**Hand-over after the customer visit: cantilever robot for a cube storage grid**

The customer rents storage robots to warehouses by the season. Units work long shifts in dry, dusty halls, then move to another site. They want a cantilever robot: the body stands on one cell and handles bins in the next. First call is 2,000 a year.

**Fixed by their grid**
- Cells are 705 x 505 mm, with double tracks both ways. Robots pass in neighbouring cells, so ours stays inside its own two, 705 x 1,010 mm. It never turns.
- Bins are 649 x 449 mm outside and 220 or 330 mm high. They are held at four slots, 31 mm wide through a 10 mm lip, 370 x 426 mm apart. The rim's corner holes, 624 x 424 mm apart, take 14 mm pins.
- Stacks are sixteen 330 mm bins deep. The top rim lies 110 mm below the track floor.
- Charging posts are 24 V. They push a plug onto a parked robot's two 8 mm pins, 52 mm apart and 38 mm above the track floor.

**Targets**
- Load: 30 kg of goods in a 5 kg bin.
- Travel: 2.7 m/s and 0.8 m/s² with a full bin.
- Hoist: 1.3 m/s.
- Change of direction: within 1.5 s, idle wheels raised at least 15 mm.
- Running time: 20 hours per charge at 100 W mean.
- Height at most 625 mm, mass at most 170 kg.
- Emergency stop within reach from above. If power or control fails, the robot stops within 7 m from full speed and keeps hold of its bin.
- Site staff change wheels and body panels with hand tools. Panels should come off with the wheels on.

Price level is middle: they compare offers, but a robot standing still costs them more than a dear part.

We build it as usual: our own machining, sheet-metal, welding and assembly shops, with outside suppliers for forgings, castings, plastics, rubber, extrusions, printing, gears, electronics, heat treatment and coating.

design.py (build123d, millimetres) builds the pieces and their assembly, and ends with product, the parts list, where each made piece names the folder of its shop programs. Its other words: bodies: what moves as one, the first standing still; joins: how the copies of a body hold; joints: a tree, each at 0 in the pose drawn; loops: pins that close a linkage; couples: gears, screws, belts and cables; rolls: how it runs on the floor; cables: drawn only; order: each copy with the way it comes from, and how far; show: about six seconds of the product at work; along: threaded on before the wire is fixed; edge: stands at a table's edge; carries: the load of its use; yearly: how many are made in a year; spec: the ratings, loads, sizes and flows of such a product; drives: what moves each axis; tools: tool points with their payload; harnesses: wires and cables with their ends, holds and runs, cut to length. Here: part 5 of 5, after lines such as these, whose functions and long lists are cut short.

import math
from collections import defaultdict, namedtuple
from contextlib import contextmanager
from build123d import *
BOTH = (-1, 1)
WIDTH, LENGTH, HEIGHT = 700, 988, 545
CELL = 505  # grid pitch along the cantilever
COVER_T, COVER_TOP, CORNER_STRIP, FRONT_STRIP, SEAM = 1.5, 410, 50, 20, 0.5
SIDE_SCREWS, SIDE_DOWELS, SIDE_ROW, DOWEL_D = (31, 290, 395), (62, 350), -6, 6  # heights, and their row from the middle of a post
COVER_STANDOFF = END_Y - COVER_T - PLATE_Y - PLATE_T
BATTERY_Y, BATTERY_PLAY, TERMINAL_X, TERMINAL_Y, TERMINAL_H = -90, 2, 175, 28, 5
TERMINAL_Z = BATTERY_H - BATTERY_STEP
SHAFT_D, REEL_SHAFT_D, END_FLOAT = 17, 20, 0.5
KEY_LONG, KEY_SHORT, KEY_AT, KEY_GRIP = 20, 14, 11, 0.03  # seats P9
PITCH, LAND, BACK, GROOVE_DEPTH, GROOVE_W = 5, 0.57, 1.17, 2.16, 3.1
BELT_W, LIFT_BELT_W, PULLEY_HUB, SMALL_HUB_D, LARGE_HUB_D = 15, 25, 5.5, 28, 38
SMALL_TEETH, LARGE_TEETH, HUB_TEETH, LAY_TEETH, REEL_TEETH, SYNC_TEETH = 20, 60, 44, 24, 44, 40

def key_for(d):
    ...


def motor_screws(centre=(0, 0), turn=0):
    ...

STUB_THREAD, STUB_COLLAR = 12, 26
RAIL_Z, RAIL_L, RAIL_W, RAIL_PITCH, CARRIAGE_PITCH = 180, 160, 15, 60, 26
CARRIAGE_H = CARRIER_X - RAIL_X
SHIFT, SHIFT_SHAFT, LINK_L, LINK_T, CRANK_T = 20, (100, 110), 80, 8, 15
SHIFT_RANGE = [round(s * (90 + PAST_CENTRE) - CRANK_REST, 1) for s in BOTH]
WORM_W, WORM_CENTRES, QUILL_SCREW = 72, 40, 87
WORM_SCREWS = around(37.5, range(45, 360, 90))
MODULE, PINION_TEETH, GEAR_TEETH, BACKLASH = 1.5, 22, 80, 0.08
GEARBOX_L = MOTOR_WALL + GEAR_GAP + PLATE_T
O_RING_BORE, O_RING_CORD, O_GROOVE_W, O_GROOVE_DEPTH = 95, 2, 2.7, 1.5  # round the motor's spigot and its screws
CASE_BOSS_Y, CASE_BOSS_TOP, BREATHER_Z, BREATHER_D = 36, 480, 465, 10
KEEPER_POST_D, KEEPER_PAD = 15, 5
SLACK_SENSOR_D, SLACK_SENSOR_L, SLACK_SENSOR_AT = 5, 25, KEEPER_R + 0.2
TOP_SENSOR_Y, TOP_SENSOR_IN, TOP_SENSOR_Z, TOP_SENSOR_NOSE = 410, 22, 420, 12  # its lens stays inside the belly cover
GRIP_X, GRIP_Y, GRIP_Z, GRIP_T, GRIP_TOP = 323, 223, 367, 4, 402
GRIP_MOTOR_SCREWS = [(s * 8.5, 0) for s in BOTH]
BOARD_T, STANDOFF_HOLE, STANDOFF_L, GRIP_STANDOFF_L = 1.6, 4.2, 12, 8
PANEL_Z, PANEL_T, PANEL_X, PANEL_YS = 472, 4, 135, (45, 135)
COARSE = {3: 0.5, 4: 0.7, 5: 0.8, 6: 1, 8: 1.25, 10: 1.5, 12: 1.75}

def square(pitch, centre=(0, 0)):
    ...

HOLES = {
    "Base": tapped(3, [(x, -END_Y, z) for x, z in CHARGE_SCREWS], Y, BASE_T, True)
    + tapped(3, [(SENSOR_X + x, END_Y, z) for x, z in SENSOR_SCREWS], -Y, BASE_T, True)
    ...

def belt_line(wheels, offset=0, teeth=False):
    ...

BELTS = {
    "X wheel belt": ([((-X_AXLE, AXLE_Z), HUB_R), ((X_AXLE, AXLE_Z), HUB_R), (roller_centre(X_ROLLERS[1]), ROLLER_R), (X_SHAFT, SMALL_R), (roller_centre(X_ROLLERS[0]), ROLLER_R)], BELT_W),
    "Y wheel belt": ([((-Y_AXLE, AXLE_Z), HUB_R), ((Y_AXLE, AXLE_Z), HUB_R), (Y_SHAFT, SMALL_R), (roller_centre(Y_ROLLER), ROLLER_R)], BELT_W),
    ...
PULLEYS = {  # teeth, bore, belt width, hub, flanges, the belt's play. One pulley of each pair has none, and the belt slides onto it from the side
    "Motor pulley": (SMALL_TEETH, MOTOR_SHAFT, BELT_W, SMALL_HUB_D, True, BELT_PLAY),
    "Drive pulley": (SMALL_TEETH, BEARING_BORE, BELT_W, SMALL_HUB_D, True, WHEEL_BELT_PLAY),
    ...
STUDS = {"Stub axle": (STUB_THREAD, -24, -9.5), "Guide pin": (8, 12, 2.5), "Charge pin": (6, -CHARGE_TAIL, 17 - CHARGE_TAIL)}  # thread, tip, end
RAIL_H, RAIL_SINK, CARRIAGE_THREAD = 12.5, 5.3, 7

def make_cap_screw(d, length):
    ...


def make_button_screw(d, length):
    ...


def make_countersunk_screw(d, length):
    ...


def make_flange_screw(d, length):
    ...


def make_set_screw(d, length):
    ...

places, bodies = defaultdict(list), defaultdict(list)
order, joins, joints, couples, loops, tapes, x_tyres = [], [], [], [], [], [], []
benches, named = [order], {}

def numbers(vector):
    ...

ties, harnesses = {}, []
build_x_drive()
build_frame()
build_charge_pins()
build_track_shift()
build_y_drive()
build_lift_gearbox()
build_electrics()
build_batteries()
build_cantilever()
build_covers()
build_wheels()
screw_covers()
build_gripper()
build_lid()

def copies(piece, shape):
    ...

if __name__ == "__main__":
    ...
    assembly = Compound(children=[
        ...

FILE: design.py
        *copies("Button screw M5x16", make_button_screw(5, 16)),  # Button screw M5x16
        *copies("Button screw M6x12", make_button_screw(6, 12)),  # Button screw M6x12
        *copies("Button screw M6x16", make_button_screw(6, 16)),  # Button screw M6x16
        *copies("Button screw M6x25", make_button_screw(6, 25)),  # Button screw M6x25
        *copies("Button screw M6x30", make_button_screw(6, 30)),  # Button screw M6x30
        *copies("Cap screw M3x16", make_cap_screw(3, 16)),  # Cap screw M3x16
        *copies("Cap screw M4x16", make_cap_screw(4, 16)),  # Cap screw M4x16
        *copies("Cap screw M4x20", make_cap_screw(4, 20)),  # Cap screw M4x20
        *copies("Cap screw M4x25", make_cap_screw(4, 25)),  # Cap screw M4x25
        *copies("Cap screw M4x40", make_cap_screw(4, 40)),  # Cap screw M4x40
        *copies("Cap screw M5x10", make_cap_screw(5, 10)),  # Cap screw M5x10
        *copies("Cap screw M5x12", make_cap_screw(5, 12)),  # Cap screw M5x12
        *copies("Cap screw M5x16", make_cap_screw(5, 16)),  # Cap screw M5x16
        *copies("Cap screw M5x25", make_cap_screw(5, 25)),  # Cap screw M5x25
        *copies("Cap screw M5x60", make_cap_screw(5, 60)),  # Cap screw M5x60
        *copies("Cap screw M6x12", make_cap_screw(6, 12)),  # Cap screw M6x12
        *copies("Cap screw M6x20", make_cap_screw(6, 20)),  # Cap screw M6x20
        *copies("Cap screw M6x25", make_cap_screw(6, 25)),  # Cap screw M6x25
        *copies("Cap screw M6x30", make_cap_screw(6, 30)),  # Cap screw M6x30
        *copies("Cap screw M6x45", make_cap_screw(6, 45)),  # Cap screw M6x45
        *copies("Cap screw M6x50", make_cap_screw(6, 50)),  # Cap screw M6x50
        *copies("Countersunk screw M3x6", make_countersunk_screw(3, 6)),  # Countersunk screw M3x6
        *copies("Countersunk screw M5x16", make_countersunk_screw(5, 16)),  # Countersunk screw M5x16
        *copies("Countersunk screw M6x16", make_countersunk_screw(6, 16)),  # Countersunk screw M6x16
        *copies("Countersunk screw M6x45", make_countersunk_screw(6, 45)),  # Countersunk screw M6x45
        *copies("Cover screw M3x5", make_button_screw(3, 5)),  # Cover screw M3x5
        *copies("Cover screw M4x8", make_button_screw(4, 8)),  # Cover screw M4x8
        *copies("Cup point screw M5x8", make_set_screw(5, 8)),  # Cup point screw M5x8
        *copies("Flange screw M6x16", make_flange_screw(6, 16)),  # Flange screw M6x16
        *copies("Flange screw M6x20", make_flange_screw(6, 20)),  # Flange screw M6x20
        *copies("Set screw M3x6", make_set_screw(3, 6)),  # Set screw M3x6
        *copies("Set screw M4x5", make_set_screw(4, 5)),  # Set screw M4x5
        *copies("Set screw M4x8", make_set_screw(4, 8)),  # Set screw M4x8
        *copies("Set screw M5x8", make_set_screw(5, 8)),  # Set screw M5x8
    ])


def thread(d, start, end, male=False, pitch=0):
    return {"male": male, "d": d, "pitch": pitch or COARSE[d], "from": numbers(start), "to": numbers(end)}


def threads_along_z(d, z0, z1, points=((0, 0),), male=False, pitch=0):
    return [thread(d, (x, y, z0), (x, y, z1), male, pitch) for x, y in points]


def made(piece, material, finish):
    threads = [thread(h.d, h.at, h.at + h.along * h.depth, pitch=h.pitch) for h in HOLES.get(piece, []) if h.kind == "tap"]
    if piece in STUDS:
        threads += threads_along_z(*STUDS[piece], male=True)
    return {"folder": piece.lower().replace(" ", "_"), "material": material, "finish": finish, "threads": threads}


def bought(name, material, finish, grams=None, **more):
    return {"bought": name, "material": material, "finish": finish, **({"grams": grams} if grams else {}), **more}


SHEET, PLATE, PROFILE = "aluminium 5052-H32", "aluminium 6061-T6", "aluminium 6063-T6"
GREEN, BLACK, RIM_PAINT = "#3fe08a paint", "black paint", "#202022 paint"
MADE = [
    (SHEET, GREEN, ["Lid", "Left cover", "Right cover"]),
    (SHEET, BLACK, ["Rear cover", "Lower front cover", "Upper front cover", "Belly cover", "Base", "Gripper cover"]),
    (SHEET, "aluminium", ["Battery tray", "Bulkhead", "Sensor bracket", "Gripper motor bracket"]),
    (SHEET, RIM_PAINT, ["Rear strip", "Front strip", "Side strip"]),
    (PROFILE, RIM_PAINT, ["Rear rim", "Front rim", "Left rim", "Right rim", "Left sill", "Right sill"]),
    (PROFILE, "aluminium", ["Corner bracket", "Tie bracket", "Post bracket"]),
    (PLATE, "aluminium", [
        "Wheel plate", "Rear post", "Front post", "Left side plate", "Right side plate", "Carrier", "Tie bar", "Battery bar", "Rim tie", "Heat bar",
        "Wheel hub", "Roller", "Bearing spacer", "Motor spacer", "Gearbox case", "Bearing housing", "Bearing cartridge", "Gearbox motor plate", "Gearbox brake plate",
        "Shaft cap", "Guide pin", "Gripper plate", "Gripper post", "Hook block", "Docking cone", "Rear hanger", "Front hanger",
    ]),
    ("aluminium A380", "aluminium", ["Wheel"]),
    ("alloy steel 42CrMo4", "blackened steel", ["Stub axle"]),
    ("steel C45", "blackened steel", ["X shaft", "Y shaft", "Shift shaft", "Rear reel shaft", "Front reel shaft", "Lay shaft", "Pinion", "Gear"]),
    ("structural steel S355", "zinc steel", ["Crank", "Link", "Leading jaw", "Trailing jaw"]),
    ("mild steel S235", "zinc steel", ["Motor foot", "Motor plate", "Control panel", "Jaw bar", "Tape clamp"]),
    ("mild steel S235", BLACK, ["Counterweight"]),
    ("free-cutting steel 11SMnPb30", "blackened steel", ["Roller bush", "Eccentric"]),
    ("brass C360", "brass", ["Reel", "Slip ring", "Charge pin"]),
    ("phenolic laminate", "#7a4a28 plastic", ["Insulating bush", "Charge bush", "Tape anchor"]),
    ("acetal (POM)", "white plastic", ["Tape guide", "Tape keeper", "Keeper post"]),
    ("PA6-GF30 V0", "#e6e2a0 plastic", ["Charge housing"]),
    ("rubber EPDM", "black rubber", ["Battery pad"]),
    ("rubber NR", "#5c6062 rubber", ["Tyre"]),
    ("FR4", "green", ["Power board", "Fuse board", "CPU board", "Gripper board"]),
]
SCREW_STANDARDS = {"Cap screw": "ISO4762", "Button screw": "ISO7380", "Countersunk screw": "ISO10642", "Set screw": "ISO4026"}
MOTOR_TORQUE, MOTOR_PEAK, MOTOR_RPM, EFFICIENCY = 2.4, 3.4, 3000, 0.95  # at 38 and 55 A; the CPU board's comparators hold the current to its limit
TRAVEL_RATIO = LARGE_TEETH / SMALL_TEETH * HUB_TEETH / SMALL_TEETH
LIFT_RATIO = GEAR_TEETH / PINION_TEETH * REEL_TEETH / LAY_TEETH
SERVO = "brushed DC servo motor 24 V 750 W, 2.4 N m, 3000 rpm, IEC 71 B14, with encoder"
WORM = "worm gear motor 24 V 200 W, size 040, 50:1, 30 rpm, 40 N m, hollow shaft bored 17 to order, with absolute encoder"
GRIP_MOTOR = "gear motor 25 mm, 24 V, 80 rpm, 0.5 N m, with Hall encoder"
BRAKE = "spring-applied brake 8 N m, 24 V, bore 14, 103 x 49.8, flange"
RAIL = "profile rail and carriage SR15W, 24 high, 160 long, 13.8 kN"
STOP = "emergency stop button 22 mm, 32 mm head, twist release, 1 NC, with tall yellow collar"
BEARING = "sealed ball bearing 6002-2RS C3, 15 x 32 x 9"
CUBE_FUSE = "battery terminal fuse 60 A, 58 V, breaks 10 kA, with insulating bush for M6"
BRUSH = "brush holder with sprung carbon brush 6 x 9, 24 V 5 A"
FEELER = "long-stroke plunger limit switch M8 x 1, 24 V 0.1 A, sprung, trips at 2 mm, stroke 16 mm, with screw-in feeler and leads"
FOOT = "rubber foot 15 x 8, screw hole M3, 5 kg"
BOUGHT = {
    "Servo motor": bought(SERVO, "steel", BLACK, 6200, threads=threads_along_z(6, 0, -13, motor_screws())),
    "Servo rotor": bought(SERVO, "steel", "steel", 70),
    "Lift motor": bought(SERVO + ", long shaft with oil seal", "steel", BLACK, 6200, threads=threads_along_z(6, 0, -13, motor_screws())),
    "Lift rotor": bought(SERVO + ", long shaft with oil seal", "steel", "steel", 110),
    "Shift motor": bought(WORM, "aluminium", "grey paint", 3800, threads=threads_along_z(6, 0, 13, WORM_SCREWS)),
    "Shift quill": bought(WORM, "steel", "steel", 300, threads=[thread(5, (0, 15, QUILL_SCREW), (0, SHAFT_D / 2, QUILL_SCREW))]),
    "Gripper motor": bought(GRIP_MOTOR, "steel", "steel", 90, threads=threads_along_z(3, 0, -6, GRIP_MOTOR_SCREWS)),
    "Gripper rotor": bought(GRIP_MOTOR, "steel", "steel", 2),
    "Brake": bought(BRAKE, "mild steel S235", "zinc steel", 1787),
    "Brake disc": bought(BRAKE, "steel", "blackened steel", 144),
    "Rail": bought(RAIL, "bearing steel", "ground steel", 190),
    "Carriage": bought(RAIL, "bearing steel", "ground steel", 200, threads=threads_along_z(4, CARRIAGE_H, CARRIAGE_H - CARRIAGE_THREAD, square(CARRIAGE_PITCH))),
    "Battery": bought("AGM lead-acid battery 12 V 105 Ah, front terminals M6", "ABS", "dark grey plastic", 31000,
                      threads=threads_along_z(6, TERMINAL_Z, TERMINAL_Z - 14, [(TERMINAL_X, s * TERMINAL_Y) for s in BOTH])),
    "Terminal cover": bought("plug-on terminal cover, sold with the battery", "ABS", "black plastic", 28),
    "Terminal fuse": bought(CUBE_FUSE, "copper", "grey plastic", 14),
    "Fuse bush": bought(CUBE_FUSE, "PPS-GF40", "black plastic", 1),
    "Stop switch": bought(STOP, "PA6", "#f5e000 plastic", 45, threads=threads_along_z(22, 0, -10, male=True, pitch=1)),
    "Stop contacts": bought(STOP, "PA6", "black plastic", 30, threads=threads_along_z(22, -PANEL_T, -12, pitch=1)),
    "Stop button": bought(STOP, "PA6", "#d8281a plastic", 12),
    "Toggle switch": bought("miniature lever switch, centre off, 28 V 0.4 A, bush M6 x 0.75", "steel", "chrome", 5, threads=threads_along_z(6, -PANEL_T, 5, male=True, pitch=0.75)),
    "Toggle nut": bought("panel nut M6 x 0.75", "brass", "chrome", 0.7, threads=threads_along_z(6, 0, 2, pitch=0.75)),
    "Antenna": bought("stub antenna 2.4 GHz, stud M10 x 1, with coax lead", "TPE", "black plastic", 18, threads=threads_along_z(10, 0, -6, male=True, pitch=1)),
    "Radio": bought("radio modem 2.4 GHz, 5 V 0.15 A, serial, JST PH and SMA sockets, flanged case", "aluminium", "blue paint", 60),
    "Blanking plug": bought("blanking plug M10 x 1", "PA6", "black plastic", 1, threads=threads_along_z(10, 0, -5, male=True, pitch=1)),
    "Track sensor": bought("reflective optical track sensor 5 V, range 10 to 25 mm, with lead", "PBT", "black plastic", 15),
    "Top sensor": bought("reflective optical sensor M8 x 1, 5 V, with lock nut and lead", "brass", "chrome", 15, threads=threads_along_z(8, 3, -TOP_SENSOR_NOSE, male=True, pitch=1)),
    "Bin switch": bought(FEELER, "stainless steel", "steel", 18, threads=threads_along_z(8, GRIP_T, 0, male=True, pitch=1)),
    "Bin feeler": bought(FEELER, "stainless steel", "steel", 8),
    "Landing pad": bought(FOOT, "rubber", "black rubber", 1.23),
    "Landing pad washer": bought(FOOT, "zinc steel", "zinc steel", 0.37),
    "Jaw sensor": bought("slotted optical sensor 5 V 15 mA, gap 6 mm, on when dark, with leads", "PBT", "black plastic", 2),
    "Slack sensor": bought("inductive sensor M5 x 0.5, flush, range 1 mm, 5 V +-10%, NPN, normally closed, with lock nut and leads", "stainless steel", "steel", 4,
                           threads=threads_along_z(SLACK_SENSOR_D, 0, KEEPER_PAD, male=True, pitch=0.5)),
    "Breather": bought("gearbox breather plug M10 x 1, with valve and seal", "brass", "brass", 13, threads=threads_along_z(BREATHER_D, 0, -7, male=True, pitch=1)),
    "O-ring": {"bought": f"ORING {O_RING_BORE}x{O_RING_CORD}", "material": "rubber NBR"},
    "Brush holder": bought(BRUSH, "bakelite", "black plastic", 18),
    "Brush": bought(BRUSH, "carbon", "dark grey", 2),
    "Tape coil": bought("stainless spring steel tape 16 x 0.15, 6.4 m, rounded edges, upper end punched and dimpled, lower end slotted 4.5 x 10", "stainless spring steel 301", "steel", 121),
    "Gap pad": bought("thermal gap pad 180 x 20 x 1.25", "silicone", "grey rubber", 10),
    "Tie mount": bought("screw-on cable tie saddle 13 x 9, for M3", "PA6", "white plastic", 0.5),
    "Bearing inner ring": bought(BEARING, "bearing steel", "ground steel", 10),
    "Bearing outer ring": bought(BEARING, "bearing steel", "ground steel", 20),
    "Board standoff": {"bought": f"STANDOFF M3x{STANDOFF_L}"},
    "Gripper standoff": {"bought": f"STANDOFF M3x{GRIP_STANDOFF_L}"},
    "Terminal nut": {"bought": "ISO4032 M6"},
    "Washer": {"bought": "ISO7089 M6"},
    "Slot washer": bought("thick hardened washer DIN 6340 6.4 x 17 x 3", "steel", "blackened steel"),
    "Large washer": bought("large washer ISO7093 M6, 18 x 1.6, 300 HV", "steel", "zinc steel"),
    "Lock nut": {"bought": "ISO7040 M5"},
    "Corner standoff": {"bought": f"STANDOFF M3x{FRONT_STRIP}"},
    "Clinch nut": {"bought": "CLINCH M3"},
    **{f"Dowel {length}": {"bought": f"ISO2338 {DOWEL_D}x{length}"} for length in (20, GEARBOX_L)},
    **{f"Cover screw {size}": {"bought": f"ISO7380 {size}", "finish": "black steel"} for size in ("M3x5", "M4x8")},
    "Cup point screw M5x8": bought("socket set screw with cup point ISO 4029 M5 x 8, 45H", "alloy steel", "black steel", threads=threads_along_z(5, 0, -8, male=True)),
    **{f"Flange screw M6x{length}": bought(f"hex flange bolt M6 x {length}, class 8.8, zinc plated, DIN 6921", "steel", "zinc steel", grams, threads=threads_along_z(6, -2, -length, male=True))
       for length, grams in ((16, 7), (20, 7.7))},
    "Shaft seal": bought("rotary shaft seal DIN 3760 A 14 x 24 x 7", "rubber NBR", "black rubber", 4),
    "Lay shaft seal": bought("rotary shaft seal DIN 3760 A 15 x 24 x 5", "rubber NBR", "black rubber", 3),
    "Buffer": bought("self-adhesive rubber buffer ring 8 x 16 x 3, 60 Shore A", "rubber", "black rubber", 0.5),
    "Bore circlip": bought("bore circlip DIN 472 32 x 1.2, groove 33.7 x 1.3", "spring steel", "blackened spring steel", 2.3, flexible=True),
    "Grommet": bought("push-in rubber grommet for a 16 mm hole, 16 x 12, 6 mm panel", "rubber", "black rubber", 2, flexible=True),
    "Axle nut": bought("serrated flange nut M12, class 8, zinc plated, DIN 6923", "steel", "zinc steel", threads=threads_along_z(STUB_THREAD, 0, 12)),
    "Circlip": bought("shaft circlip DIN 471 15 x 1, groove 14.3 x 1.1", "spring steel", "blackened spring steel", 0.7, flexible=True),
    "Roller washer": bought("mudguard washer 6.4 x 18 x 1", "steel", "zinc steel"),
    "Shim": bought("shim ring DIN 988 15 x 21 x 1", "steel", "steel"),
    "Link bush": bought("sintered bronze bush 12 x 16 x 8", "sintered bronze", "bronze"),
    "Link pin": bought("precision shoulder screw 12 x 10, thread M10 x 13", "alloy steel", "black steel", threads=threads_along_z(10, 0, -13, male=True)),
    "Jaw pin": bought("precision shoulder screw 4 x 4, thread M3 x 4", "alloy steel", "black steel", threads=threads_along_z(3, 0, -4, male=True)),
    "Cover standoff": bought("male-female hexagon standoff M4 x 28 + 8, 7 across flats", "brass", "brass",
                             threads=threads_along_z(4, 0, -8, male=True) + threads_along_z(4, COVER_STANDOFF, COVER_STANDOFF - 10)),
    "Reel key": bought(f"parallel key DIN 6885 A 6 x 6 x {KEY_LONG}", "steel C45", "steel"),
    **{f"Key {length}": bought(f"parallel key DIN 6885 A 5 x 5 x {length}", "steel C45", "steel") for length in (KEY_SHORT, KEY_LONG)},
    **{piece: bought(f"timing pulley HTD 5M, {teeth} teeth, {width} mm belt, bore {bore}, keyway, " + (f"two flanges {width + play} apart" if flanged else "no flanges"), "aluminium 6061", "aluminium",
                     threads=[thread(4, (hub / 2, 0, PULLEY_HUB / 2), (bore / 2 + key_for(bore).way, 0, PULLEY_HUB / 2))]) for piece, (teeth, bore, width, hub, flanged, play) in PULLEYS.items()},
    **{piece: bought(f"timing belt round-tooth 5 mm, high-torque grade, {width} wide, endless, {PITCH * round(belt_line(wheels).length / PITCH)} long", "rubber", "black rubber", flexible=True)
       for piece, (wheels, width) in BELTS.items()},
    **{piece: {"bought": piece.replace(kind, standard), "finish": "zinc steel"} for piece in places for kind, standard in SCREW_STANDARDS.items() if piece.startswith(kind)},
}


def servo_drive(joint, motor, ratio, peak=MOTOR_PEAK, **more):
    return {"joint": joint, "by": named[motor], "rated": round(MOTOR_TORQUE * ratio * EFFICIENCY, 1), "peak": round(peak * ratio * EFFICIENCY, 1),
            "speed": round(6 * MOTOR_RPM / ratio), **more}


product = {
    "name": "Cantilever cube storage robot",
    "yearly": 2000,
    "pieces": {**{piece: made(piece, material, finish) for material, finish, pieces in MADE for piece in pieces}, **{p: BOUGHT[p] for p in places if p in BOUGHT}},
    "bodies": dict(bodies),
    "joins": joins,
    "joints": joints,
    "loops": loops,
    "couples": couples,
    "rolls": {"along": [1, 0, 0], "wheels": x_tyres, "driven_by": "x travel"},  # it rolls along y as well, on the other four wheels

    # Rails
    #   BATTERY 24 V, 105 Ah: two batteries, each with a 60 A fuse on its plus terminal, in series on the fuse board; charged at 21 A from the rear pins through relay K2 and a 25 A fuse.
    #   +24V, 40 A (55 A for a second or two): through the 50 A fuse and relay K1 to the power board, precharged from behind that fuse through 100 ohms while RUN is high. Plugs and wires bear 50 A. One of the large motors runs at a time.
    #   LOGIC_24V, 2 A fuse ahead of the main one: through the stop button to the relay coils and the CPU board, which makes +5V (1 A) and +3V3.
    #   SENSOR_5V and RADIO_5V, 0.2 A each: from +5V through a resettable fuse each, so that a short in a lead leaves the controller running.
    #   TAPE 24 V, 1.4 A: from the power board's current-limiting switch through brushes, slip rings, reel shafts and tapes (rear plus, front return) to the gripper board.
    # Loads
    #   X, Y and hoist motors, 38 A: power board bridges J3, J4, J5; harnesses X motor, Y motor, Hoist motor. Shift motor, 12 A: bridge J2, 15 A fuse; Shift motor.
    #   Hoist brake, 1.05 A: power board J6; Brake. It is open only while the CPU board holds it so.
    #   Encoders: CPU board J3, J5, J6, J7; Hoist encoder, Y encoder, X and shift encoders. Track sensors: J4, J8; Y sensor, X sensor.
    #   Panel switches, radio, the gripper's top sensor, and the slack sensors that stop the hoist: CPU board J9 to J12; Panel, radio and hoist sensors.
    #   Stop button: fuse board J5; Stop button. It switches the robot off: the relays drop, the bridges sleep and the hoist's brake closes.
    #     K3 then lays 0.47 ohms across the drives' rail, and the travel motor brakes the robot with up to 32 A.
    #     K3, K1 and the precharge all hang on the CPU board's RUN line: a reset, the 30 ms watchdog or a lost 5 V rail brakes the robot in the same way.
    #   Jaw motors, 0.4 A, with their encoders and their open and locked sensors: gripper board J3, J4; Front and Rear jaws. The hoist lifts only with both sides locked or both open.
    #   Bin switches: gripper board J1, J2; Gripper's right and left end.
    "cables": [{"d": 1.8, "finish": "steel", "through": through} for through in tapes],
    "harnesses": harnesses,
    "drives": [
        servo_drive("x travel", "x motor", TRAVEL_RATIO),
        servo_drive("y travel", "y motor", TRAVEL_RATIO, MOTOR_TORQUE),  # a Hall sensor in its lead opens the bridge at 38 A, driving or braking, so that a full bin can't lift the rear wheels
        servo_drive("hoist", "lift motor", LIFT_RATIO, brake=True),
        {"joint": "track shift", "by": named["shift motor"], "rated": 40, "peak": 70, "speed": 180},
        *[{"joint": cam, "by": named[cam], "rated": 0.5, "peak": 1, "speed": 480} for cam in ("front grip", "rear grip")],
    ],
    "tools": [{"on": "Gripper plate-1", "at": [0, CELL, GRIP_Z], "payload_kg": 35}],
    "carries": [{"on": [f"{jaw} jaw-{k}" for jaw in ("Leading", "Trailing") for k in (1, 2, 3, 4)], "newtons": 343}],
    "edge": [0, 1, CELL / 2 + 10],  # it stands on the grid's rails, and the next cell is an open shaft
    "order": order,
    "show": [
        {"move": {"track shift": SHIFT_RANGE[1]}, "seconds": 0.5},
        {"move": {"x travel": -620}, "seconds": 1.2},
        {"move": {"track shift": 0}, "seconds": 0.5},
        {"move": {"hoist": 450}, "seconds": 0.9},
        {"move": {"front grip": 180, "rear grip": 180}, "seconds": 0.5},
        {"move": {"hoist": 0}, "seconds": 0.9},
        {"move": {"track shift": SHIFT_RANGE[0]}, "seconds": 0.6},
        {"move": {"y travel": 445}, "seconds": 1},
    ],
    "spec": {
        "size": [WIDTH, LENGTH, HEIGHT], "grams": 162000, "volts": 24, "watts": 100, "run_hours": 20,
        "work": [{"drive": "track shift", "by": "motor", "out": "carriers", "travel": 2 * SHIFT, "newtons": 1850, "rated": 40000}],  # it lifts the body with a full bin
        "loads": [{"on": "Stop switch-1", "newtons": 250, "way": [0, 0, -1]}],
    },
}
